We sell router table accessories to furniture and cabinet shops. Customers ask for a sled that carries a narrow board, such as a door rail, end first past the cutter for the cope cut.

1. Volume is 2,000 a year, at a works cost of no more than 90 euros each.
2. It must hold boards 60 to 130 mm wide and 18 to 28 mm thick. Boards change every minute or so, so holding and releasing must be quick, and the hold-downs must stay open by themselves.
3. It runs on a flat table along the table's fence. These fences are at least 110 mm high, but bit openings and dust ports break up the lower 75 mm.
4. Cutters stand out up to 17 mm from that fence, most of them 10 to 12 mm. No metal may reach them. The user must see the cut and be shielded from chips thrown up.
5. The board may ride no more than 7 mm above the table, as cutter height is short.
6. Each hold-down presses with 300 N for a hand force of 80 N or less, and stays shut against 600 N.
7. The user feeds with both hands, each at least 70 mm from the cutter. A hand may push 150 N sideways, and 50 N may press the sled towards the table's fence.
8. The board must be square to the feed within 0.1 mm in 100 mm.
9. Users fit their own stops and wooden backing strips with ordinary slot nuts for 6 mm slots.
10. Mass is 2.2 kg at most. Length along the fence is 450 mm at most, whatever is open.
11. It works in dry wood dust and router vibration. No fixed screw may work loose.
12. We have a general metal and plastics works: casting, turning, welding, presswork, milling, moulding, sawing and finishing. Outside suppliers cover extrusions, forgings, springs, fasteners and standard machine parts.

---

The board lies across the feed with its end towards the cutter. The cutter pushes it back against the feed, so a fixed fence must stand behind it. Something movable closes on its front edge, and something presses it down. The hard limits are 7 mm of height under the board, 17 mm of cutter, and a board change every minute.

**Keeping metal off the cutter**

The simplest sled runs its base edge along the table's fence. A cutter standing out 17 mm would then cut 17 mm into the base. I set the base back and guide the sled higher up, on a clear strip carried by two posts. The strip must run above 75 mm and below 110 mm. Posts of 89 mm on a 6 mm base put it 95 to 99 mm above the table.

The strip overhangs the base by 19.5 mm with its slots home on their screws. An overhang of 13.5 mm would suit the common cutters and leave 6 mm less of the board unsupported, but a 17 mm cutter would then cut 3.5 mm into the base. Home, the strip's back edge is flush with both posts, which shows the user that it sits square. It is 4 mm polycarbonate: clear, tough, and harmless to a cutter.

**Base and fence**

The height limit rules out a thick wooden or plastic base, and a laminate of equal thickness would bend several times as much as aluminium. Steel is stiffer, but the aluminium plate already weighs about 0.9 kg and steel would nearly triple that. So the base is 6061-T6, 300 x 200 x 6 mm, milled on both sides and anodised. Countersunk heads lie 0.3 mm below the sliding face.

The fence needs slots for the users' nuts. Milling six undercut slots from solid would take a good part of the cost aim. An extrusion of 16.5 x 48 mm in 6063-T6, sawn to 200 mm, has them already. Three screws from below pull slot nuts onto the lips of its bottom slot.

**Closing on the board**

A bar slides on two M6 T-bolts in base slots and is locked by star knobs. The bolt heads are 3 mm thick and run in recesses 3.5 mm deep, so they clear the table, and the recess sides stop them turning. The bar's face can stand up to 144 mm from the fence. It need not resist the cutter, which pushes towards the fence.

**Pressing down**

Screw hold-downs are cheap, but an M8 screw needs eight turns for 10 mm of lift, at three places, for every board. I choose toggle clamps with low levers. Two stand on a riser behind the fence and reach over it. Their pads reach at most 31 mm from the fence, which leaves 99 mm of a 130 mm board free, so the third clamp rides on the bar. Its arm passes between the other two, 48 mm from each, so narrow boards do not make them collide. On a 60 mm board its spindle is slid inwards, so that the pad swings up clear of the fence.

All three clamps are the same, so their seats share one height. The pads adjust from 8.5 mm below the clamp's foot to 7.5 mm above it, and are set about 3.5 mm under the board's top for preload. Boards of 18 to 28 mm then need a seat between 17 and 23 mm high. At 21 mm the arms pass more than 5 mm above the fence.

**Inside the clamp**

Brackets, arm, lever and a pair of links form a four-bar linkage. Shut, the knee rivet lies about 0.6 mm past the line between its neighbours and the lever rests on the rear ears, so the board's reaction presses it further shut. Lifting the lever 52 degrees raises the arm 88. A wave washer beside the arm brakes it, so it should stay up.

At 600 N with the spindle right out, the pad is 63.5 mm from the arm's pivot, while the lever pushes on an eye only 15 mm above it. The arm's rivet then carries about 3.3 kN. In double shear on its 5.25 mm end that is 3,300 / (2 x 21.6) = 76 MPa. The arm is two strips of 2.5 x 13 mm, and where that depth ends it sees 600 x 45.5 / 141 = 194 MPa. S355 strip bears that without hardening.

With 6,000 clamps a year, I make brackets, arm, links and flanged washers in progressive dies and press the lever. All but the washers are of one 2.5 mm strip, and one cold-headed rivet serves all four pivots. All these steel pieces are zinc plated. The grip is PVC moulded on the lever, and the neoprene pad is moulded on the spindle's head.

**Handles and small parts**

Two upright handles are turned from 24 mm bar. A push of 150 N at the very top bends the 16 mm stem, at its threaded part, with 150 x 121 / 394 = 46 MPa. One design serves both places. The bar and riser are milled from flat bar, and the posts are cut from 12 mm bar. Star knobs, thumb screws, T-bolts, nuts, screws and the plain and wave washers are bought.

**Assembly**

Grips and pads are moulded on first. Each clamp is riveted with grease on its rivets' shoulders, then given its spindle, nuts and flanged washers. The fence is screwed on loosely. Riser, posts and front handle follow, screwed from below, then T-bolts, bar and knobs. The clamps go on from above, then the rear handle, whose long screw passes through base and riser. The guide comes last, and the fence is then squared to its front edge and screwed down. Each spindle is set on a test board.

**Check against the brief**

- Cost: not costed; that has to be done against the 90 euros before release. The extruded fence, the repeated clamp and handle, and the stock parts serve it.
- Boards: met. Width reaches 144 mm, and thickness 16 to 32 mm.
- Quick release: met by one lever per clamp. Staying open is to be tested, as the greased pivots and the levers' length both work against the arm's brake.
- Table fence: met, guiding at 95 to 99 mm.
- Cutters: met, with 19.5 mm of overhang against 17. The ends of the guide's slots bear on the screws, so the table's fence can't push it back. It is clear, and covers the cut from above.
- Board height: met at rest, 6 mm against 7. Where the base arches at 300 N a pad it is an estimated 6.5 mm, so the arch is to be measured before that counts as met.
- Hand force: not shown, as even with greased pivots the estimate comes close to 80 N. A grip ending 95 mm from the rivet between lever and arm would take 66 to 84 N for 300 N. This one ends at 105 mm, a tenth further, for 66 / 1.1 = 60 N to 84 / 1.1 = 76 N; 200 N takes about two thirds of that. Dry pivots would take 85 to 102 N for 300 N, a miss, so if grease doesn't last, the pivots need seals or dry-running bushes, or the lever more length. The force, and whether grease lasts in dust, are to be tested.
- Holding 600 N: the arm and its rivet bear it by calculation; the whole clamp, and the bar's hold on the base, are to be tested.
- Hands: not yet shown for the rear one. Midway between its clamps, the rear handle would stand 82 mm from the base's cutter edge, and fingers round it would leave about 60 mm. It stands 15 mm along the riser from there, away from the cutter, which leaves about 60 + 15 = 75 mm against 70, little to spare on a guess at fingers; that distance and its room beside the next lever are to be tried, and the handle moved if it falls short. The handles' stems bear 150 N by calculation; their screwed joints are to be tested. With all 50 N on one post, its top moves about 0.2 mm.
- Squareness: not shown; to be set and gauged at assembly. Those 0.2 mm at one post, over the posts' 223 mm, already take 0.09 of the 0.1 mm in 100 mm, so the posts have to be stiffer. Nothing locates the fence; the nuts' 0.2 mm of play each way allows the adjustment.
- Slot nuts: met. Mouths of 6.6 mm and pockets of 10.4 x 3.6 mm take the 10 x 3.2 mm nut and its 6 mm neck.
- Mass: missed, at about 2.67 kg. The base is the largest saving, but it already bends. Will the buyer take 2.67 kg? Hollowing cannot take the surplus 0.47 kg out of riser, bar and handles, which weigh only about 0.67 kg together.
- Length: met, under 410 mm with the bar right out and the levers part-way up.
- Loosening: fixed screws carry a locking patch; to be tested.

The weak spot is the thin base. The clamps' force returns through it and arches it, by an estimated 0.2 to 0.3 mm under a narrow board at 200 N a pad and up to 0.45 mm at 300 N. This stays open: either the base is made stiffer within the 7 mm, or the buyer agrees to that arch at the full 300 N. Users should set the bit by a trial cut with the clamps shut.

The model that follows is not yet down to 2.2 kg. If the buyer won't take its mass, a lighter base that bends no more has to be worked out, so that answer holds up its release. The levers' press tool and the grips' mould wait for the test of hand force.

design.py (build123d, millimetres) builds the pieces and their assembly, and ends with product, the parts list, where each made piece names the folder of its shop programs.

FILE: design.py
"""Coping sled for a router table: base, fence, sliding bar, three toggle clamps, two handles and a clear guide."""
from functools import cache
from math import asin, atan2, cos, degrees, dist, hypot, radians, sin, tan

from build123d import *


BREAK = 0.5  # chamfer on machined edges
DRAFT = 1.5
M5, M6, M8 = 5, 6, 8
CLEAR = {M5: 5.5, M6: 6.6, M8: 8.4}  # ISO 273 clearance holes
PITCH = {M5: 0.8, M6: 1.0, M8: 1.25}
WASHER_T = {M5: 1, M6: 1.6}
THREAD_DEPTH, HANDLE_THREAD, DRILL_OVER = 13, 16, 4  # blind tapped holes
UP = (Align.CENTER, Align.CENTER, Align.MIN)
DOWN = (Align.CENTER, Align.CENTER, Align.MAX)

# Base
BASE_L, BASE_W, BASE_T, BASE_R = 300, 200, 6, 12
NOTCH_L, NOTCH_W, NOTCH_R, FRONT_R = 25, 40, 3.5, 8  # the far notch mirrors the near one
SLOT_Y, SLOT_END = (18.5, 166.5), 243  # the slots run on under the fence and end just behind it
SLOT_START = (58, 64)  # the far slot stops its knob short of the post
RECESS_W, RECESS_DEPTH, RECESS_LEAD = 11, 3.5, 5  # for the bolts' heads under the slots
SUNK_HEAD, SUNK = {M5: 11.2, M6: 13.44}, 0.3  # ISO 10642 heads lie under the sliding face
SINK_D = {d: head + 2 * SUNK for d, head in SUNK_HEAD.items()}

# Fence; its T-slots take sliding nuts for slot 6
FENCE_X, FENCE_W, FENCE_H, FENCE_R = 234.5, 16.5, 48, 0.4
TEE_W, TEE_LIP, TEE_POCKET, TEE_DEPTH, TEE_PITCH = 10.4, 2.5, 3.6, 7.2, 16

# Sliding bar and riser, each about the middle of its clamp screws
MID_Y, SEAT_FRONT, SEAT_BACK, SEAT_W, SEAT_H = 106, 18, 20, 36, 21  # one height, so that all three clamps take the same boards
BAR_X, BAR_INSET, BAR_END_W = 105.5, 1, 12.5
LUG_R, CORNER_R, INSIDE_R = 9, 3, 3.5
RISER_X, RISER_R, CLAMP_PITCH = 274, 5, 96
RISER_SCREW_X = -11  # at the front of each seat, where its clamp lifts it

# Handles
HANDLE_AT, HANDLE_BACK, HANDLE_ASIDE = (12, 56), 10.5, -15  # the rear one stands aside, to keep the hand from the cutter
HANDLE_D, HANDLE_H, STEM_D, STEM_H = 24, 127, 16, 48
COLLAR_D, COLLAR_H, COLLAR_FLATS = 19, 2, 17  # for a 17 mm spanner
FLARE_H = 6  # the stem blends into its collar
RING_Z, RING_W, RING_DEPTH = (61, 82, 103), 0.6, 0.3

# Guide, about the middle of its posts
GUIDE_X, GUIDE_Y, POST_PITCH, POST_D, POST_H = 153, 180.5, 223, 12, 89
GUIDE_L, GUIDE_W, GUIDE_T, GUIDE_BACK, GUIDE_R = 244, 45, 4, 6, 2  # home, it keeps the base clear of 17 mm cutters
RELIEF_L, RELIEF_MOUTH, RELIEF_DEPTH = 138, 174, 10
CAP_D, CAP_H, CAP_R, CAP_NECK_D, CAP_NECK_H = 17.5, 13.5, 1.5, 14, 5.5
CAP_FLUTES, FLUTE_D = 18, 1.6
NYLON_D, NYLON_T = 16, 1.5

# Star knobs
KNOB_D, KNOB_H, KNOB_LOBES, KNOB_TURNS = 38, 17.5, 5, (-5, 15)
LOBE_R, HOLLOW_D, HOLLOW_R, CROWN_R, RIM_R = 6, 29, 9, 3, 1.5
HUB_D, HUB_H, WELL_D, WELL_DEPTH = 18, 9, 14, 4.5
INSERT_D, INSERT_L = 8, KNOB_H - WELL_DEPTH

# Toggle clamp, about the middle of its screws; x points to the lever
SHEET, SEAM, BEND_R = 2.5, 0.1, 3
GAP = 5.8  # between the ears, and between the lever's cheeks
CHANNEL_W = GAP + 2 * SHEET
ARM_PIN, NOSE_PIN, LINK_PIN = (-15, 24.5), (-15, 39.5), (17.5, 21)
KNEE_PIN = (5.5, 27.1)  # 0.65 past the line from NOSE_PIN to LINK_PIN, so the load keeps the clamp shut
LINK_L = dist(LINK_PIN, KNEE_PIN)  # short, so that the open lever clears the spindle at every setting
LEVER_OPEN = 140  # turn of the lever on the arm until its nose lands between the ears: the lever rises 52, the arm 88
EYE_R = 6
PIN_HOLE, TAIL_HOLE, PIN_PLAY = 6.4, 5.4, 0.15  # each rivet's shoulder keeps its pivot free
RIVET_HEAD_D, RIVET_HEAD_H, RIVET_BEVEL = 9.5, 1.7, 1.2
ROLL_D, ROLL_H, RIVET_BORE = 7.8, 1, 3.8  # the hollow tail stands out 0.55 d and rolls to 1.5 d
WAVE_T = 0.5  # a wave washer presses the arm against one ear, so that the clamp stays open

# Its brackets, arm and spindle
SCREW_PITCH, FOOT_FRONT, FOOT_BACK, FOOT_W, FOOT_R = 24, 17.5, 20, 17.5, 2.5
JOGGLE_Z, EAR_SLANT, EAR_ROOT_Z, EAR_ROOT_R, VALLEY, VALLEY_R = 9.2, 30, 10, 10, (2.1, 25.5), 8
ARM_TIP, ARM_JOGGLE, ARM_THROAT, ARM_H = -85, -35, -33, 13
ARM_TOP = NOSE_PIN[1] + EYE_R
LOOP_SLANT = 20  # eased, as the rated load bends the arm most here
LOOP_W = 2 * BEND_R + SHEET  # the nose is two quarter bends with a short flat between
SADDLE_T, SADDLE_L, SADDLE_D, SADDLE_H = 1.2, 16, 20, 5.5
SADDLE_R, SADDLE_PLAY = SADDLE_T / 2, 0.4  # the flanges keep the washer from turning and the loop from spreading
SPINDLE_X, SPINDLE_Z, NUT_H, RUN_OUT = (-70, -70, -65), 10, 6.8, 2.5
SPINDLE_L = 45  # the pads shut 12.5 to 28.5 above the base, for boards 16 to 32 thick
PAD_D, PAD_TIP_D, PAD_H, PAD_RIM, PAD_COVER = 18, 13, 16.5, 2.5, 2  # 80 Shore A, bonded round a button head

# Its lever, in sections: x, height of the ridge, width, radius of the shoulders
LEVER_ROWS = [(-22, 56, CHANNEL_W, 4.5), (16, 38.5, CHANNEL_W, 4.5), (24, 34.5, 13, 6), (32, 30.5, 18, 7.5),
              (43, 26.5, 22, 7.5), (54, 25, 34, 10), (92, 25, 34, 10)]  # the crown stiffens the paddle's root
FORK, FORK_R, WAIST, WAIST_R = (10, 38.5), 1.5, (-7.5, 25.2), 7
FORK_END = FORK[0] + FORK_R  # where the cheeks join
PADDLE_START, PADDLE_END, PADDLE_W, PADDLE_Z = 39, 88, 19.5, 22  # inside the grip
TRIM_PLAY = 0.1  # allowance on the trimmed rim

# Its grip, in sections: x, top, width
GRIP_ROWS = [(32, 32, 21), (43, 28, 23), (54, 26.5, 23.5)]
GRIP_END, GRIP_UNDER, GRIP_MID, GRIP_LINING = 90, 20.5, 23, 1.7

# Hidden fasteners
BASE_SCREW_L, LONG_SCREW_L, FENCE_SCREW_L, CLAMP_SCREW_L = 16, 40, 12, 12
SLIDE_BOLT_L, SLIDE_HEAD, SLIDE_HEAD_H, THUMB_BOLT_L = 35, (18, 10.5), 3, 20
SLOT_NUT_W, SLOT_NUT_H, SLOT_NUT_NECK_W, SLOT_NUT_NECK_H = 10, 3.2, 6, 1.8
FENCE_SCREW_Y = (35, 110, 185)

CLAMP_HOLES = [(i * SCREW_PITCH / 2, j * SCREW_PITCH / 2) for i, j in ((-1, -1), (1, -1), (1, 1), (-1, 1))]
RISER_SEATS = [(0, -CLAMP_PITCH / 2), (0, CLAMP_PITCH / 2)]
RISER_HOLES = [(RISER_SCREW_X, y) for _, y in RISER_SEATS]
BOLT_HOLES = [(0, y - MID_Y) for y in SLOT_Y]
BAR_STOP = FENCE_X - FENCE_W / 2 + ARM_PIN[0] - EYE_R  # the bar's clamp meets the fence
RECESS_END = BAR_STOP + RECESS_LEAD
POSTS_AT = [(GUIDE_X + side * POST_PITCH / 2, GUIDE_Y) for side in (-1, 1)]
REAR_HANDLE_AT = (RISER_X + HANDLE_BACK, MID_Y + HANDLE_ASIDE)
FENCE_SCREWS_AT = [(FENCE_X, y) for y in FENCE_SCREW_Y]
SHORT_SCREWS_AT = [*((RISER_X + x, MID_Y + y) for x, y in RISER_HOLES), *POSTS_AT[::-1], HANDLE_AT]


def belt(*wheels):
    """The face inside a belt that runs anticlockwise round circles (x, y, r); r < 0 is a hollow, 0 a corner."""
    runs = []
    for (x0, y0, r0), (x1, y1, r1) in zip(wheels, wheels[1:] + wheels[:1]):
        way = atan2(y1 - y0, x1 - x0) - asin((r1 - r0) / hypot(x1 - x0, y1 - y0))
        out = Vector(sin(way), -cos(way))
        runs.append((Vector(x0, y0) + out * r0, Vector(x1, y1) + out * r1))
    with BuildSketch() as face:
        with BuildLine():
            for (start, end), (after, _) in zip(runs, runs[1:] + runs[:1]):
                Line(start, end)
                if end != after:
                    TangentArc(end, after, tangent=end - start)
        make_face()
    return face.sketch


def strip(points, radius, thickness=SHEET):
    """The section of sheet bent along a centre line, with that inside radius."""
    with BuildSketch() as section:
        with BuildLine():
            FilletPolyline(points, radius=radius + thickness / 2)
            offset(amount=thickness / 2)
        make_face()
    return section.sketch


def tapped(d, depth=THREAD_DEPTH):
    """A blind tapped hole, down from its mouth."""
    core, drilled = (d - PITCH[d]) / 2, depth + DRILL_OVER
    with BuildPart() as hole:
        with BuildSketch(Plane.XZ):
            Polygon((0, 0), (0, -drilled - 0.6 * core), (core, -drilled), (core, -depth), (d / 2, -depth), (d / 2, 0), align=None)
        revolve()
    return hole.part


def end_edges(part):
    faces = part.faces().sort_by(Axis.Z)
    return faces[0].outer_wire().edges() + faces[-1].outer_wire().edges()


def base_outline():
    half, radii = [(0, NOTCH_W), (NOTCH_L, NOTCH_W), (NOTCH_L, 0), (BASE_L, 0)], [FRONT_R, NOTCH_R, BASE_R, BASE_R]
    with BuildSketch() as outline:
        with BuildLine():
            FilletPolyline(half + [(x, BASE_W - y) for x, y in reversed(half)], radius=radii + radii[::-1], close=True)
        make_face()
    return outline.sketch


def make_base():
    with BuildPart() as base:
        with BuildSketch():
            add(base_outline())
            for x, y in zip(SLOT_START, SLOT_Y):
                SlotCenterPoint(((x + SLOT_END) / 2, y), (SLOT_END, y), CLEAR[M6], mode=Mode.SUBTRACT)
        extrude(amount=BASE_T)
        with BuildSketch():
            for x, y in zip(SLOT_START, SLOT_Y):
                SlotCenterPoint(((x - RECESS_LEAD + RECESS_END) / 2, y), (RECESS_END, y), RECESS_W)
        extrude(amount=RECESS_DEPTH, mode=Mode.SUBTRACT)
        levels = base.edges().group_by(Axis.Z)
        chamfer(levels[0] + levels[-1], BREAK)
        for d, places in ((M6, [*SHORT_SCREWS_AT, REAR_HANDLE_AT]), (M5, FENCE_SCREWS_AT)):
            with Locations(places), Locations(Rot(180, 0, 0)):
                CounterSinkHole(CLEAR[d] / 2, SINK_D[d] / 2, counter_sink_angle=90)
    return base.part


def fence_section():
    with BuildSketch() as section:
        Rectangle(FENCE_W, FENCE_H)
        mouths = [Location((0, -FENCE_H / 2, 0), 0), Location((0, FENCE_H / 2, 0), 180)]
        mouths += [Location((i * FENCE_W / 2, j * TEE_PITCH / 2, 0), i * 90) for i in (-1, 1) for j in (-1, 1)]
        with Locations(mouths):
            Rectangle(CLEAR[M6], TEE_DEPTH, align=UP[1:], mode=Mode.SUBTRACT)
            with Locations((0, TEE_LIP)):
                Rectangle(TEE_W, TEE_POCKET, align=UP[1:], mode=Mode.SUBTRACT)
        fillet(section.vertices(), FENCE_R)
    return section.sketch


def make_fence():
    with BuildPart() as fence:
        extrude(fence_section(), amount=BASE_W)
    return fence.part


def bar_outline():
    back, halves = SEAT_FRONT - BAR_END_W, []
    for side, end, (_, bolt) in zip((-1, 1), (BAR_INSET - MID_Y, BASE_W - BAR_INSET - MID_Y), BOLT_HOLES):
        corner, lug_root, seat = end - side * CORNER_R, side * (LUG_R + INSIDE_R), side * SEAT_W / 2
        halves.append([(SEAT_FRONT - CORNER_R, corner, CORNER_R), (back + CORNER_R, corner, CORNER_R),
                       (back - INSIDE_R, bolt + lug_root, -INSIDE_R), (0, bolt, LUG_R), (back - INSIDE_R, bolt - lug_root, -INSIDE_R),
                       (-INSIDE_R, seat + side * INSIDE_R, -INSIDE_R), (CORNER_R - SEAT_BACK, seat - side * CORNER_R, CORNER_R)])
    near, far = halves
    return belt(*far, *reversed(near))


def make_sliding_bar():
    with BuildPart() as bar:
        extrude(bar_outline(), amount=SEAT_H)
        chamfer(end_edges(bar), BREAK)
        with Locations(BOLT_HOLES):
            Hole(CLEAR[M6] / 2)
        with Locations((0, 0, SEAT_H)), Locations(CLAMP_HOLES):
            add(tapped(M5), mode=Mode.SUBTRACT)
    return bar.part


def riser_outline():
    end, bay = (CLAMP_PITCH + SEAT_W) / 2, (CLAMP_PITCH - SEAT_W) / 2
    with BuildSketch() as outline:
        with BuildLine():
            FilletPolyline((0, bay), (0, -bay), (-SEAT_FRONT, -bay), (-SEAT_FRONT, -end), (SEAT_BACK, -end), (SEAT_BACK, end),
                           (-SEAT_FRONT, end), (-SEAT_FRONT, bay), radius=RISER_R, close=True)
        make_face()
    return outline.sketch


def make_riser():
    with BuildPart() as riser:
        extrude(riser_outline(), amount=SEAT_H)
        chamfer(end_edges(riser), BREAK)
        with Locations((HANDLE_BACK, HANDLE_ASIDE)):
            Hole(CLEAR[M6] / 2)
        with Locations(RISER_HOLES):
            add(tapped(M6), rotation=(180, 0, 0), mode=Mode.SUBTRACT)
        with Locations((0, 0, SEAT_H)), Locations(RISER_SEATS), Locations(CLAMP_HOLES):
            add(tapped(M5), mode=Mode.SUBTRACT)
    return riser.part


def make_handle():
    grip, stem, collar = HANDLE_D / 2, STEM_D / 2, COLLAR_D / 2
    with BuildPart() as handle:
        with BuildSketch(Plane.XZ):
            with BuildLine():
                foot = Polyline((0, HANDLE_H), (0, 0), (collar - BREAK, 0), (collar, BREAK), (collar, COLLAR_H))
                side = Polyline((stem, FLARE_H), (stem, STEM_H), (grip - BREAK, STEM_H), (grip, STEM_H + BREAK), (grip, HANDLE_H - grip))
                TangentArc(side @ 0, foot @ 1, tangent=(0, -1))
                TangentArc(side @ 1, foot @ 0, tangent=(0, 1))
            make_face()
            with Locations([(grip, z) for z in RING_Z]):
                Rectangle(2 * RING_DEPTH, RING_W, mode=Mode.SUBTRACT)
        revolve()
        with GridLocations(0, COLLAR_FLATS + COLLAR_D, 1, 2):
            Box(COLLAR_D, COLLAR_D, 2 * COLLAR_H, align=UP, mode=Mode.SUBTRACT)
        add(tapped(M6, HANDLE_THREAD), rotation=(180, 0, 0), mode=Mode.SUBTRACT)
    return handle.part


def make_post():
    with BuildPart() as post:
        Cylinder(POST_D / 2, POST_H, align=UP)
        chamfer(end_edges(post), BREAK)
        with Locations(Rot(180, 0, 0), Pos(0, 0, POST_H)):
            add(tapped(M6), mode=Mode.SUBTRACT)
    return post.part


def guide_outline():
    end, front, back, relief = GUIDE_L / 2, GUIDE_W - GUIDE_BACK, -GUIDE_BACK, RELIEF_DEPTH - GUIDE_BACK
    with BuildSketch() as outline:
        Polygon((0, relief), (RELIEF_L / 2, relief), (RELIEF_MOUTH / 2, back), (end, back), (end, front), (0, front), align=None)
        SlotCenterPoint((POST_PITCH / 2, back), (POST_PITCH / 2, 0), CLEAR[M6], mode=Mode.SUBTRACT)
        fillet(outline.vertices().filter_by(lambda v: v.X > RELIEF_MOUTH / 2 and abs(v.Y) > 1), GUIDE_R)
        mirror(about=Plane.YZ)
    return outline.sketch


def make_guide():
    with BuildPart() as guide:
        extrude(guide_outline(), amount=GUIDE_T)
    return guide.part


def make_thumb_cap():
    slope = tan(radians(DRAFT))
    with BuildPart() as cap:
        with BuildSketch(Plane.XY.offset(CAP_NECK_H)):
            Circle(CAP_D / 2)
        extrude(amount=CAP_H - CAP_NECK_H, taper=DRAFT)
        fillet(cap.edges().sort_by(Axis.Z)[-1], CAP_R)
        with Locations((0, 0, CAP_NECK_H)), PolarLocations(CAP_D / 2, CAP_FLUTES):
            Cone(FLUTE_D / 2, FLUTE_D / 2 + CAP_H * slope, CAP_H, align=UP, mode=Mode.SUBTRACT)
        Cone(CAP_NECK_D / 2 - CAP_NECK_H * slope, CAP_NECK_D / 2, CAP_NECK_H, align=UP)
        with Locations((0, 0, CAP_NECK_H)):
            add(make_thumb_bolt(), mode=Mode.SUBTRACT)
    return cap.part


def knob_outline():
    lobe, hollow = (KNOB_D / 2 - LOBE_R, LOBE_R), (HOLLOW_D / 2 + HOLLOW_R, -HOLLOW_R)
    turns = [radians(180 / KNOB_LOBES * k) for k in range(2 * KNOB_LOBES)]
    return belt(*((out * cos(a), out * sin(a), r) for a, (out, r) in zip(turns, [lobe, hollow] * KNOB_LOBES)))


def make_knob_insert():
    with BuildPart() as insert:
        Cylinder(INSERT_D / 2, INSERT_L, align=UP)
        Hole(M6 / 2)
    return insert.part


def make_star_knob():
    with BuildPart() as knob:
        extrude(Pos(0, 0, HUB_H) * knob_outline(), amount=KNOB_H - HUB_H, taper=DRAFT)
        fillet(knob.edges().group_by(Axis.Z)[-1], CROWN_R)
        fillet(knob.edges().group_by(Axis.Z)[0], RIM_R)
        Cone(HUB_D / 2 - HUB_H * tan(radians(DRAFT)), HUB_D / 2, HUB_H, align=UP)
        with Locations((0, 0, KNOB_H)):
            Cone(WELL_D / 2 - 1, WELL_D / 2, WELL_DEPTH, align=DOWN, mode=Mode.SUBTRACT)
        fillet(knob.edges(Select.LAST).filter_by(GeomType.CIRCLE), 1)
        Hole(INSERT_D / 2)
    return knob.part


def bracket_line():
    """The middle of the bracket's sheet (y, z), from the edge of its foot to the top of its ears."""
    back, ear = (SEAM + SHEET) / 2, (GAP + SHEET) / 2
    return [(FOOT_W, SHEET / 2), (back, SHEET / 2), (back, JOGGLE_Z), (ear, JOGGLE_Z + (ear - back) / tan(radians(EAR_SLANT))),
            (ear, ARM_PIN[1] + EYE_R)]


def bracket_side(hole, bottom):
    """The bracket's two ears (x, z), carried down to a rounded lower edge."""
    with BuildSketch() as side:
        add(belt((FOOT_R - FOOT_FRONT, bottom + FOOT_R, FOOT_R), (FOOT_BACK - FOOT_R, bottom + FOOT_R, FOOT_R),
                 (FOOT_BACK + EAR_ROOT_R, EAR_ROOT_Z, -EAR_ROOT_R), (*LINK_PIN, EYE_R), (*VALLEY, -VALLEY_R),
                 (*ARM_PIN, EYE_R), (-FOOT_FRONT - EAR_ROOT_R, EAR_ROOT_Z, -EAR_ROOT_R)))
        with Locations(ARM_PIN, LINK_PIN):
            Circle(hole / 2, mode=Mode.SUBTRACT)
    return side.sketch


def bracket(hole):
    with BuildPart() as half:
        extrude(Plane.YZ * strip(bracket_line(), BEND_R), amount=2 * FOOT_BACK, both=True)
        extrude(Plane.XZ * bracket_side(hole, -FOOT_W), amount=-FOOT_W, mode=Mode.INTERSECT)
        fillet(half.edges().filter_by(Axis.Z).group_by(Axis.Y)[-1], FOOT_R)
        with Locations(CLAMP_HOLES[2:]):
            Hole(CLEAR[M5] / 2)
    return half.part


def make_left_bracket():
    with BuildPart() as left:
        add(bracket(PIN_HOLE))
        mirror(about=Plane.XZ, mode=Mode.REPLACE)
    return left.part


def make_right_bracket():
    return bracket(TAIL_HOLE)


def arm_line():
    """The middle of the arm's strip (x, y), from one pair of eyes round the nose to the other."""
    back, loop = (SEAM + SHEET) / 2, (LOOP_W + SHEET) / 2
    half = [(ARM_PIN[0] + EYE_R, back), (ARM_JOGGLE, back), (ARM_JOGGLE - (loop - back) / tan(radians(LOOP_SLANT)), loop),
            (ARM_TIP + SHEET / 2, loop)]
    return half + [(x, -y) for x, y in reversed(half)]


def arm_side(tip):
    under = ARM_TOP - ARM_H
    with BuildSketch() as side:
        add(belt((tip, under, 0), (ARM_THROAT, under - EYE_R, -EYE_R), (*ARM_PIN, EYE_R), (*NOSE_PIN, EYE_R), (tip, ARM_TOP, 0)))
        with Locations(ARM_PIN, NOSE_PIN):
            Circle(PIN_HOLE / 2, mode=Mode.SUBTRACT)
    return side.sketch


def make_arm():
    with BuildPart() as arm:
        extrude(strip(arm_line(), BEND_R), amount=ARM_TOP + 1)
        extrude(Plane.XZ * arm_side(ARM_TIP - 1), amount=LOOP_W, both=True, mode=Mode.INTERSECT)
    return arm.part


def link_side():
    with BuildSketch() as side:
        SlotCenterPoint((0, LINK_L / 2), (0, 0), 2 * EYE_R)
        with Locations((0, 0), (0, LINK_L)):
            Circle(PIN_HOLE / 2, mode=Mode.SUBTRACT)
    return side.sketch


def make_link():
    with BuildPart() as link:
        extrude(link_side(), amount=SHEET)
    return link.part


@cache
def lever_form(wall):
    """All that lies under the lever's outer skin, or with wall under its inner one."""
    sections = []
    for k, (x, ridge, width, shoulder) in enumerate(LEVER_ROWS):
        before, after = LEVER_ROWS[max(k - 1, 0)], LEVER_ROWS[min(k + 1, len(LEVER_ROWS) - 1)]
        top = ridge - wall * hypot(1, (after[1] - before[1]) / (after[0] - before[0]))
        with BuildSketch(Plane.YZ.offset(x)) as section:
            Rectangle(width - 2 * wall, top, align=UP[1:])
            fillet(section.vertices().group_by(Axis.Y)[-1], shoulder - wall)
        sections.append(section.sketch)
    with BuildPart() as form:
        for channel_flare_paddle in (sections[:2], sections[1:-1], sections[-2:]):
            loft(channel_flare_paddle)
    return form.part

@cache
def lever_shell(over):
    """The lever before it is pierced, trimmed so much over size."""
    sky = LEVER_ROWS[0][1]
    stop = (LINK_PIN[0], LINK_PIN[1] + EYE_R + TRIM_PLAY - WAIST_R)  # this hollow lands on the rear ear, past centre
    with BuildPart() as shell:
        add(lever_form(0))
        add(lever_form(SHEET), mode=Mode.SUBTRACT)
        with BuildSketch(Plane.XZ):
            add(belt((*NOSE_PIN, EYE_R), (*WAIST, -WAIST_R), (*KNEE_PIN, EYE_R), (*stop, over - WAIST_R),
                     (PADDLE_START, PADDLE_Z - over, 0), (GRIP_END, PADDLE_Z - over, 0), (GRIP_END, sky, 0),
                     (FORK_END, sky, 0), (*FORK, -FORK_R)))
        extrude(amount=PADDLE_W, both=True, mode=Mode.INTERSECT)
        with BuildSketch():
            SlotOverall(2 * (PADDLE_END + over), PADDLE_W + 2 * over)
        extrude(amount=sky, mode=Mode.INTERSECT)
    return shell.part


def make_lever():
    with BuildPart() as lever:
        add(lever_shell(0))
        for hole, way in ((PIN_HOLE, 1), (TAIL_HOLE, -1)):
            with BuildSketch(Plane.XZ), Locations(NOSE_PIN, KNEE_PIN):
                Circle(hole / 2)
            extrude(amount=way * CHANNEL_W, mode=Mode.SUBTRACT)
    return lever.part

def grip_body():
    sections = []
    for x, top, width in GRIP_ROWS:
        upper, lower = top - GRIP_MID, GRIP_MID - GRIP_UNDER
        with BuildSketch(Plane.YZ.offset(x)) as section:
            with BuildLine():
                flats = Polyline((width / 2 - upper, top), (0, top), (0, GRIP_UNDER), (width / 2 - lower, GRIP_UNDER))
                TangentArc(flats @ 1, (width / 2, GRIP_MID), tangent=(1, 0))
                TangentArc((width / 2, GRIP_MID), flats @ 0, tangent=(0, 1))
            make_face()
        sections.append(section.sketch)
    centre = GRIP_END - width / 2
    with BuildPart() as body:
        loft(sections)
        extrude(sections[-1], amount=centre - x)
        revolve(Pos(centre - x, 0, 0) * sections[-1], Axis((centre, 0, 0), (0, 0, -1)), 90)
        mirror(about=Plane.XZ)
        add(lever_form(SHEET + GRIP_LINING), mode=Mode.SUBTRACT)
    return body.part


def make_grip():
    with BuildPart() as grip:
        add(grip_body())
        add(lever_shell(TRIM_PLAY), mode=Mode.SUBTRACT)
    return grip.part


def rivet_blank(tail):
    """A shoulder rivet about the middle of the clamp; its hollow tail stands out by tail."""
    with BuildPart() as rivet:
        with Locations((0, 0, -CHANNEL_W / 2)):
            Cylinder(RIVET_HEAD_D / 2, RIVET_HEAD_H, align=DOWN)
            Cylinder((PIN_HOLE - PIN_PLAY) / 2, SHEET + GAP, align=UP)
            Cylinder((TAIL_HOLE - PIN_PLAY) / 2, CHANNEL_W + tail, align=UP)
        chamfer(rivet.edges().sort_by(Axis.Z)[0], RIVET_BEVEL)
        with Locations((0, 0, CHANNEL_W / 2 - BREAK)):
            Cylinder(RIVET_BORE / 2, tail + BREAK, align=UP, mode=Mode.SUBTRACT)
    return rivet.part


def make_rivet():
    with BuildPart() as rivet:
        add(rivet_blank(0))
        with BuildSketch(Plane.XZ) as roll:
            with Locations((RIVET_BORE / 2, CHANNEL_W / 2)):
                Rectangle((ROLL_D - RIVET_BORE) / 2, ROLL_H, align=Align.MIN)
            fillet(roll.vertices().group_by(Axis.Y)[-1], ROLL_H - 0.1)
        revolve()
    return rivet.part


def saddle_line():
    side = LOOP_W / 2 + SHEET + SADDLE_PLAY + SADDLE_T / 2
    return [(-side, SADDLE_T - SADDLE_H), (-side, SADDLE_T / 2), (side, SADDLE_T / 2), (side, SADDLE_T - SADDLE_H)]


def saddle_plan(width):
    with BuildSketch() as plan:
        Circle(SADDLE_D / 2)
        Rectangle(SADDLE_L, width)
        Circle(CLEAR[M8] / 2, mode=Mode.SUBTRACT)
    return plan.sketch


def make_flanged_washer():
    with BuildPart() as washer:
        extrude(Plane.YZ * strip(saddle_line(), SADDLE_R, SADDLE_T), amount=SADDLE_D, both=True)
        extrude(Pos(0, 0, SADDLE_T) * saddle_plan(2 * SADDLE_D), amount=-SADDLE_H, mode=Mode.INTERSECT)
    return washer.part


def pad_body():
    """About the underside of the spindle's head."""
    with BuildPart() as body:
        with BuildSketch(Plane.XZ) as half:
            Polygon((0, PAD_COVER), (0, PAD_COVER - PAD_H), (PAD_TIP_D / 2, PAD_COVER - PAD_H), (PAD_D / 2, PAD_COVER - PAD_RIM),
                    (PAD_D / 2 - PAD_RIM * tan(radians(DRAFT)), PAD_COVER), align=None)
            fillet(half.vertices().filter_by(lambda v: v.X > 1), 1)
        revolve()
    return body.part


def make_pad():
    with BuildPart() as pad:
        add(pad_body())
        add(make_spindle(), rotation=(180, 0, 0), mode=Mode.SUBTRACT)
    return pad.part


def hexagon(flats, height):
    """A nut's or bolt head's blank, its corners turned off."""
    with BuildPart() as blank:
        Cylinder(0.6 * flats, height, align=UP)
        chamfer(end_edges(blank), 0.11 * flats)
        with BuildSketch():
            RegularPolygon(flats / 2, 6, major_radius=False)
        extrude(amount=height, mode=Mode.INTERSECT)
    return blank.part


def screw(head, d, length, key=0):
    with BuildPart() as part:
        Cylinder(d / 2, length, align=DOWN)
        chamfer(part.edges().sort_by(Axis.Z)[0], 0.6)
        add(head)
        if key:
            with BuildSketch(part.faces().sort_by(Axis.Z)[-1]):
                RegularPolygon(key / 2, 6, major_radius=False)
            extrude(amount=-0.6 * key, mode=Mode.SUBTRACT)
    return part.part


def make_spindle():
    return make_button_screw(M8, SPINDLE_L, 14, 5)


def make_thumb_bolt():
    return screw(hexagon(10, 4), M6, THUMB_BOLT_L)


def make_sunk_screw(d, length, key):
    return screw(Cone(d / 2, SUNK_HEAD[d] / 2, (SUNK_HEAD[d] - d) / 2, align=DOWN), d, length, key)


def make_button_screw(d, length, head_d, key):
    with BuildPart() as head:
        with BuildSketch(Plane.XZ):
            with BuildLine():
                sides = Polyline((0.22 * head_d, 0.55 * d), (0, 0.55 * d), (0, 0), (head_d / 2, 0), (head_d / 2, 0.4))
                RadiusArc(sides @ 0, sides @ 1, head_d / 2)
            make_face()
        revolve()
    return screw(head.part, d, length, key)


def make_slide_bolt():
    with BuildPart() as head:
        with BuildSketch():
            SlotOverall(*SLIDE_HEAD)
        extrude(amount=SLIDE_HEAD_H)
    return screw(head.part, M6, SLIDE_BOLT_L)


def make_nut():
    with BuildPart() as nut:
        add(hexagon(13, NUT_H))
        Hole(M8 / 2)
    return nut.part


def make_slot_nut():
    with BuildPart() as nut:
        Box(SLOT_NUT_W, SLOT_NUT_W, SLOT_NUT_H, align=UP)
        Box(SLOT_NUT_NECK_W, SLOT_NUT_W, SLOT_NUT_NECK_H, align=DOWN)
        Hole(M5 / 2)
    return nut.part


def make_washer(bore, outside, thickness):
    with BuildPart() as washer:
        Cylinder(outside / 2, thickness, align=UP)
        Hole(bore / 2)
    return washer.part


if __name__ == "__main__":
    seat_top, post_top = BASE_T + SEAT_H, BASE_T + POST_H
    over, on_edge = Rot(180, 0, 0), Rot(-90, 0, 0)
    clamps = [*(Pos(RISER_X, MID_Y + y, seat_top) for _, y in RISER_SEATS), Pos(BAR_X, MID_Y, seat_top) * Rot(0, 0, 180)]
    knobs = [Pos(BAR_X, y, seat_top + WASHER_T[M6]) * Rot(0, 0, turn) for y, turn in zip(SLOT_Y, KNOB_TURNS)]
    caps = [Pos(x, y, post_top + GUIDE_T + NYLON_T) for x, y in POSTS_AT]
    feet = [c * Pos(x, y, SHEET) for c in clamps for x, y in CLAMP_HOLES]
    pins = [c * Pos(x, 0, z) * on_edge for c in clamps for x, z in (NOSE_PIN, KNEE_PIN, ARM_PIN, LINK_PIN)]
    lean = Rot(0, degrees(atan2(KNEE_PIN[0] - LINK_PIN[0], KNEE_PIN[1] - LINK_PIN[1])), 0) * Rot(90, 0, 0)
    links = [c * Pos(LINK_PIN[0], y, LINK_PIN[1]) * lean for c in clamps for y in (-SEAM / 2, SEAM / 2 + SHEET)]
    arms = [c * Pos(0, -WAVE_T / 2) for c in clamps]
    waves = [at * Pos(ARM_PIN[0], SEAM / 2 + SHEET, ARM_PIN[1]) * on_edge for at in arms]
    saddles = [c * at for c, x in zip(arms, SPINDLE_X) for at in (Pos(x, 0, ARM_TOP - ARM_H) * over, Pos(x, 0, ARM_TOP))]
    spindles = [c * Pos(x, 0, SPINDLE_Z) for c, x in zip(arms, SPINDLE_X)]

    handle, post, knob, insert, cap = make_handle(), make_post(), make_star_knob(), make_knob_insert(), make_thumb_cap()
    left, right, arm, link, lever = make_left_bracket(), make_right_bracket(), make_arm(), make_link(), make_lever()
    grip, rivet, saddle, spindle, pad = make_grip(), make_rivet(), make_flanged_washer(), make_spindle(), make_pad()
    slide_bolt, thumb_bolt, slot_nut, nut = make_slide_bolt(), make_thumb_bolt(), make_slot_nut(), make_nut()
    base_screw, long_screw = make_sunk_screw(M6, BASE_SCREW_L, 4), make_sunk_screw(M6, LONG_SCREW_L, 4)
    clamp_screw, fence_screw = make_button_screw(M5, CLAMP_SCREW_L, 9.5, 3), make_sunk_screw(M5, FENCE_SCREW_L, 3)
    clamp_washer, knob_washer = make_washer(5.3, 10, WASHER_T[M5]), make_washer(6.4, 12, WASHER_T[M6])
    guide_washer, wave_washer = make_washer(6.4, NYLON_D, NYLON_T), make_washer(6.4, 12, WAVE_T)

    assembly = Compound(children=[
        Location() * make_base(),  # Base-1
        Pos(FENCE_X, 0, BASE_T + FENCE_H / 2) * on_edge * make_fence(),  # Fence-1
        *[Pos(x, y, BASE_T + TEE_LIP) * slot_nut for x, y in FENCE_SCREWS_AT],  # Slot nut
        *[Pos(x, y, SUNK) * over * fence_screw for x, y in FENCE_SCREWS_AT],  # Fence screw
        Pos(RISER_X, MID_Y, BASE_T) * make_riser(),  # Riser-1
        Pos(*HANDLE_AT, BASE_T) * Rot(0, 0, 20) * handle,  # Handle-1
        Pos(*REAR_HANDLE_AT, seat_top) * Rot(0, 0, 110) * handle,  # Handle-2
        *[Pos(x, y, SUNK) * over * base_screw for x, y in SHORT_SCREWS_AT],  # Base screw
        Pos(*REAR_HANDLE_AT, SUNK) * over * long_screw,  # Long screw-1
        *[Pos(x, y, BASE_T) * post for x, y in POSTS_AT],  # Post
        Pos(GUIDE_X, GUIDE_Y, post_top) * make_guide(),  # Guide-1
        *[at * Pos(0, 0, -NYLON_T) * guide_washer for at in caps],  # Guide washer
        *[at * Pos(0, 0, CAP_NECK_H) * thumb_bolt for at in caps],  # Thumb bolt
        *[at * cap for at in caps],  # Thumb cap
        Pos(BAR_X, MID_Y, BASE_T) * make_sliding_bar(),  # Sliding bar-1
        *[Pos(BAR_X, y, RECESS_DEPTH) * over * slide_bolt for y in SLOT_Y],  # Slide bolt
        *[Pos(BAR_X, y, seat_top) * knob_washer for y in SLOT_Y],  # Knob washer
        *[at * insert for at in knobs],  # Knob insert
        *[at * knob for at in knobs],  # Star knob
        *[at * left for at in clamps],  # Left bracket
        *[at * right for at in clamps],  # Right bracket
        *[at * arm for at in arms],  # Arm
        *[at * wave_washer for at in waves],  # Wave washer
        *[at * lever for at in clamps],  # Lever
        *[at * grip for at in clamps],  # Grip
        *[at * link for at in links],  # Link
        *[at * rivet for at in pins],  # Rivet
        *[at * saddle for at in saddles],  # Flanged washer
        *[at * Pos(0, 0, SADDLE_T) * nut for at in saddles],  # Spindle nut
        *[at * over * spindle for at in spindles],  # Spindle
        *[at * pad for at in spindles],  # Pad
        *[at * clamp_washer for at in feet],  # Clamp washer
        *[at * Pos(0, 0, WASHER_T[M5]) * clamp_screw for at in feet],  # Clamp screw
    ])

    X, Y, Z, BACK, BELOW = [1, 0, 0], [0, 1, 0], [0, 0, 1], [-1, 0, 0], [0, 0, -1]

    def copies(name, *numbers):
        return [f"{name}-{n}" for n in numbers]

    def put(names, way=Z, travel=40):
        return {"put": names, "from": way, "travel": travel}

    def joint(name, kind, on, at, axis, span, **more):
        return {"name": name, "type": kind, "on": on, "moves": name, "at": at, "axis": axis, **({"range": span} if span else {}), **more}

    def made(folder, material, finish, **more):
        return {"folder": folder, "material": material, "finish": finish, **more}

    def thread(male, d, start, end):
        return [{"male": male, "d": d, "pitch": PITCH[d], "from": [0, 0, start], "to": [0, 0, end]}]

    def stop(name, at, *between):
        return {"joint": name, "at": at, "between": between}

    levers_open = {f"lever {n}": LEVER_OPEN for n in (1, 2, 3)}
    bar_range = [max(SLOT_START) - (CLEAR[M6] - 6) / 2 - BAR_X, BAR_STOP - BAR_X]
    lowest = ARM_TOP + SADDLE_T + NUT_H - SPINDLE_L - 2 * PITCH[M8]  # the lock nut still holds as much thread as a thin nut
    highest = ARM_TOP - ARM_H - SADDLE_T - NUT_H - RUN_OUT  # the lower nut reaches the end of the thread
    spindle_range = [360 * (z - SPINDLE_Z) / PITCH[M8] for z in (lowest, highest)]
    reach_out = ARM_TIP + SHEET + M8 / 2
    reach_in = {"frame": FENCE_X - (FENCE_W + PAD_D) / 2 - RISER_X,  # the pad meets the fence
                "bar": ARM_JOGGLE - M8 / 2 / sin(radians(LOOP_SLANT))}  # the loop closes on the spindle
    guide_range = [0, GUIDE_BACK + NYLON_D / 2]  # it can be pinched over the first 3, overhanging the base by 19.5 to 22.5
    bodies = {"frame": ["Base-1"], "guide": ["Guide-1"], "bar": ["Sliding bar-1", *copies("Knob washer", 1, 2)]}
    joints = [joint("bar", "slide", "frame", [BAR_X, MID_Y, BASE_T], X, bar_range,
                    after={"knob 1": 180, "knob 2": 180, **levers_open}, holds_by=["Sliding bar-1", "Base-1"]),
              joint("guide", "slide", "frame", [GUIDE_X, GUIDE_Y, post_top], Y, guide_range, comes_out=True,
                    after={"thumb screw 1": 180, "thumb screw 2": 180}, holds_by=["Guide-1", "Post-1"])]
    stops = [stop("bar", bar_range[0], "Slide bolt-2", "Base-1"), stop("bar", bar_range[1], "Left bracket-3", "Fence-1")]
    joins, loops, groups = [], [], []

    for n in (1, 2):
        bodies |= {f"bolt {n}": [f"Slide bolt-{n}"], f"knob {n}": [f"Star knob-{n}", f"Knob insert-{n}"],
                   f"thumb screw {n}": [f"Thumb cap-{n}", f"Thumb bolt-{n}"]}
        joints += [joint(f"bolt {n}", "slide", "bar", knobs[n - 1].position, Z, [-PITCH[M6] / 2, 0],
                         after={f"knob {n}": 180}, holds_by=[f"Knob insert-{n}", f"Knob washer-{n}"]),
                   joint(f"knob {n}", "screw", f"bolt {n}", knobs[n - 1].position, Z, [0, 10 * 360], pitch=PITCH[M6], comes_out=True),
                   joint(f"thumb screw {n}", "screw", "frame", caps[n - 1].position, Z, [0, 10 * 360], pitch=PITCH[M6], comes_out=True)]

    for n, (c, x, on) in enumerate(zip(clamps, SPINDLE_X, ("frame", "frame", "bar")), 1):
        rear, across, tip = c.x_axis.direction, c.y_axis.direction, spindles[n - 1].position
        nose, knee, arm_pin, link_pin = (at.position for at in pins[4 * n - 4:4 * n])
        rivets = copies("Rivet", *range(4 * n - 3, 4 * n + 1))
        plates, washers, nuts = (copies(name, 2 * n - 1, 2 * n) for name in ("Link", "Flanged washer", "Spindle nut"))
        bodies[on] += [f"Left bracket-{n}", f"Right bracket-{n}", *rivets[2:], f"Wave washer-{n}",
                       *(f"Clamp {kind}-{4 * n - k}" for kind in ("screw", "washer") for k in range(4))]
        bodies |= {f"arm {n}": [f"Arm-{n}"], f"lever {n}": [f"Lever-{n}", f"Grip-{n}", *rivets[:2]], f"link {n}": plates,
                   f"reach {n}": washers, f"spindle {n}": [f"Spindle-{n}", f"Pad-{n}"], f"set nut {n}": nuts[:1], f"lock nut {n}": nuts[1:]}
        joins += [[f"Grip-{n}", f"Lever-{n}", "overmould"], [f"Pad-{n}", f"Spindle-{n}", "overmould"],
                  *([r, f"Lever-{n}", "stake"] for r in rivets[:2]), *([r, f"Right bracket-{n}", "stake"] for r in rivets[2:])]
        # arm and link turn as far as the lever takes them
        joints += [joint(f"arm {n}", "hinge", on, arm_pin, across, None, holds_by=[f"Wave washer-{n}", f"Arm-{n}"]),
                   joint(f"lever {n}", "hinge", f"arm {n}", nose, -across, [0, LEVER_OPEN]),
                   joint(f"link {n}", "hinge", on, link_pin, across, None),
                   joint(f"reach {n}", "slide", f"arm {n}", tip, rear, [reach_out - x, reach_in[on] - x],
                         after={f"lock nut {n}": 90}, holds_by=[washers[1], f"Arm-{n}"]),
                   joint(f"set nut {n}", "hinge", f"reach {n}", tip, Z, None),
                   joint(f"spindle {n}", "screw", f"set nut {n}", tip, Z, spindle_range, pitch=PITCH[M8],
                         after={f"lock nut {n}": -spindle_range[0]}, holds_by=[nuts[1], washers[1]]),
                   joint(f"lock nut {n}", "screw", f"spindle {n}", tip, Z, [0, 10 * 360], pitch=PITCH[M8], comes_out=True)]
        loops.append({"between": [f"lever {n}", f"link {n}"], "at": knee, "axis": across})
        stops += [stop(f"lever {n}", at, f"Lever-{n}", f"Left bracket-{n}") for at in (0, LEVER_OPEN)]
        # pad and grip are moulded in place, not pushed on
        groups += [{"group": f"spindle {n}", "steps": [put([f"Spindle-{n}"]), put([f"Pad-{n}"], BELOW), put(nuts[:1]), put(washers[:1])]},
                   {"group": f"clamp {n}", "steps": [
                       put([f"Lever-{n}"]), put([f"Grip-{n}"], rear, 60), put(plates[:1], BELOW), put(plates[1:], BELOW), put([f"Arm-{n}"], -rear),
                       put(rivets[:2], -across), put([f"Left bracket-{n}"], -across), put([f"Wave washer-{n}"], across),
                       put([f"Right bracket-{n}"], across), put(rivets[2:], -across),
                       put([f"@spindle {n}"], BELOW, 60), put(washers[1:]), put(nuts[1:])]}]

    ALUMINIUM, RED, ZINC = "aluminium 6061-T6", "#b5121b anodised aluminium", "zinc steel"
    STRIP = "structural steel S355"  # the cold-forming grade S355MC, which bears the clamp's tight bends
    LOCKED = "with thread-locking patch"
    STAR_KNOB, THUMB_SCREW = f"five-lobe star knob {KNOB_D}, M6 through", f"thumb screw M6 x {THUMB_BOLT_L} with ribbed plastic head"
    product = {
        "name": "Router coping sled",
        "yearly": 2000,
        "pieces": {
            "Base": made("base", ALUMINIUM, "anodised aluminium"),
            "Fence": made("fence", "aluminium 6063-T6", "#aaa48e anodised aluminium"),
            "Sliding bar": made("sliding_bar", ALUMINIUM, RED),
            "Riser": made("riser", ALUMINIUM, RED),
            "Handle": made("handle", ALUMINIUM, RED),
            "Post": made("post", ALUMINIUM, RED),
            "Guide": made("guide", "PC", "clear"),
            "Left bracket": made("left_bracket", STRIP, ZINC),
            "Right bracket": made("right_bracket", STRIP, ZINC),
            "Arm": made("arm", STRIP, ZINC),
            "Lever": made("lever", STRIP, ZINC),
            "Link": made("link", STRIP, ZINC),
            "Flanged washer": made("flanged_washer", "steel DC01", ZINC),
            "Rivet": made("rivet", "cold-heading steel C10C", ZINC, set=True),
            "Grip": made("grip", "PVC", "#f5100c plastic"),
            "Pad": made("pad", "rubber CR", "black rubber"),
            "Spindle": {"bought": f"ISO7380 M8x{SPINDLE_L}", "finish": ZINC},
            "Spindle nut": {"bought": "ISO4032 M8"},
            "Wave washer": {"bought": "DIN137 M6"},
            "Clamp screw": {"bought": f"ISO7380 M5x{CLAMP_SCREW_L} {LOCKED}", "finish": "stainless steel"},
            "Clamp washer": {"bought": "ISO7089 M5", "finish": "stainless steel"},
            "Base screw": {"bought": f"ISO10642 M6x{BASE_SCREW_L} {LOCKED}"},
            "Long screw": {"bought": f"ISO10642 M6x{LONG_SCREW_L} {LOCKED}"},
            "Fence screw": {"bought": f"ISO10642 M5x{FENCE_SCREW_L} {LOCKED}"},
            "Thumb cap": {"bought": THUMB_SCREW, "material": "ABS", "finish": "#ffd400 plastic"},
            "Thumb bolt": {"bought": THUMB_SCREW, "material": "steel", "finish": ZINC, "threads": thread(True, M6, 0, -THUMB_BOLT_L)},
            "Star knob": {"bought": STAR_KNOB, "material": "PA6-GF30", "finish": "black plastic"},
            "Knob insert": {"bought": STAR_KNOB, "material": "brass", "finish": "brass", "threads": thread(False, M6, 0, INSERT_L)},
            "Knob washer": {"bought": "ISO7089 M6"},
            "Guide washer": {"bought": f"polyamide washer 6.4 x {NYLON_D} x {NYLON_T}", "material": "PA6", "finish": "#f2e6d8 plastic"},
            "Slot nut": {"bought": "sliding T-slot nut M5, slot 6", "material": "steel", "finish": ZINC,
                         "threads": thread(False, M5, -SLOT_NUT_NECK_H, SLOT_NUT_H)},
            "Slide bolt": {"bought": f"T-track bolt M6 x {SLIDE_BOLT_L}", "material": "steel", "finish": ZINC,  # heads vary by make
                           "threads": thread(True, M6, 0, -SLIDE_BOLT_L)},
        },
        "bodies": bodies, "joins": joins, "joints": joints, "loops": loops, "stops": stops,

        "order": [
            *groups,
            {"group": "fence", "steps": [{"put": ["Fence-1"]}, *(put([copy], Y, BASE_W) for copy in copies("Slot nut", 1, 2, 3))]},
            {"put": ["Base-1"]}, put(["@fence"]), put(copies("Fence screw", 1, 2, 3), BELOW),
            put(["Riser-1", "Post-1", "Post-2", "Handle-1"]), put(copies("Base screw", *range(1, 6)), BELOW),
            put(copies("Slide bolt", 1, 2), BELOW, 50), put(["Sliding bar-1"]), put(copies("Knob washer", 1, 2)),
            put(bodies["knob 1"]), put(bodies["knob 2"]), *(put([f"@clamp {n}"], travel=60) for n in (1, 2, 3)),
            put(copies("Clamp washer", *range(1, 13))), put(copies("Clamp screw", *range(1, 13))),
            put(["Handle-2"]), put(["Long screw-1"], BELOW),
            put(["Guide-1"]), put(copies("Guide washer", 1, 2)), put(bodies["thumb screw 1"]), put(bodies["thumb screw 2"]),
        ],
        "show": [
            {"move": levers_open, "seconds": 1.5},
            {"move": {"knob 1": 180, "knob 2": 180}, "seconds": 0.7},
            {"move": {"bar": -40}, "seconds": 0.9},
            {"move": {"bar": 25}, "seconds": 1.2},
            {"move": {"knob 1": 0, "knob 2": 0}, "seconds": 0.7},
            {"move": dict.fromkeys(levers_open, 0), "seconds": 1.5},
        ],
        "spec": {
            "work": [{"drive": "lever 1", "by": "hand", "out": "arm 1", "travel": 90}],
            "loads": [*({"on": copy, "newtons": 735, "way": Z} for copy in copies("Pad", 1, 3)), {"joint": "lever 1", "newtons": 200},
                      *({"on": copy, "newtons": 200, "way": BACK} for copy in copies("Handle", 1, 2))],
        },
    }
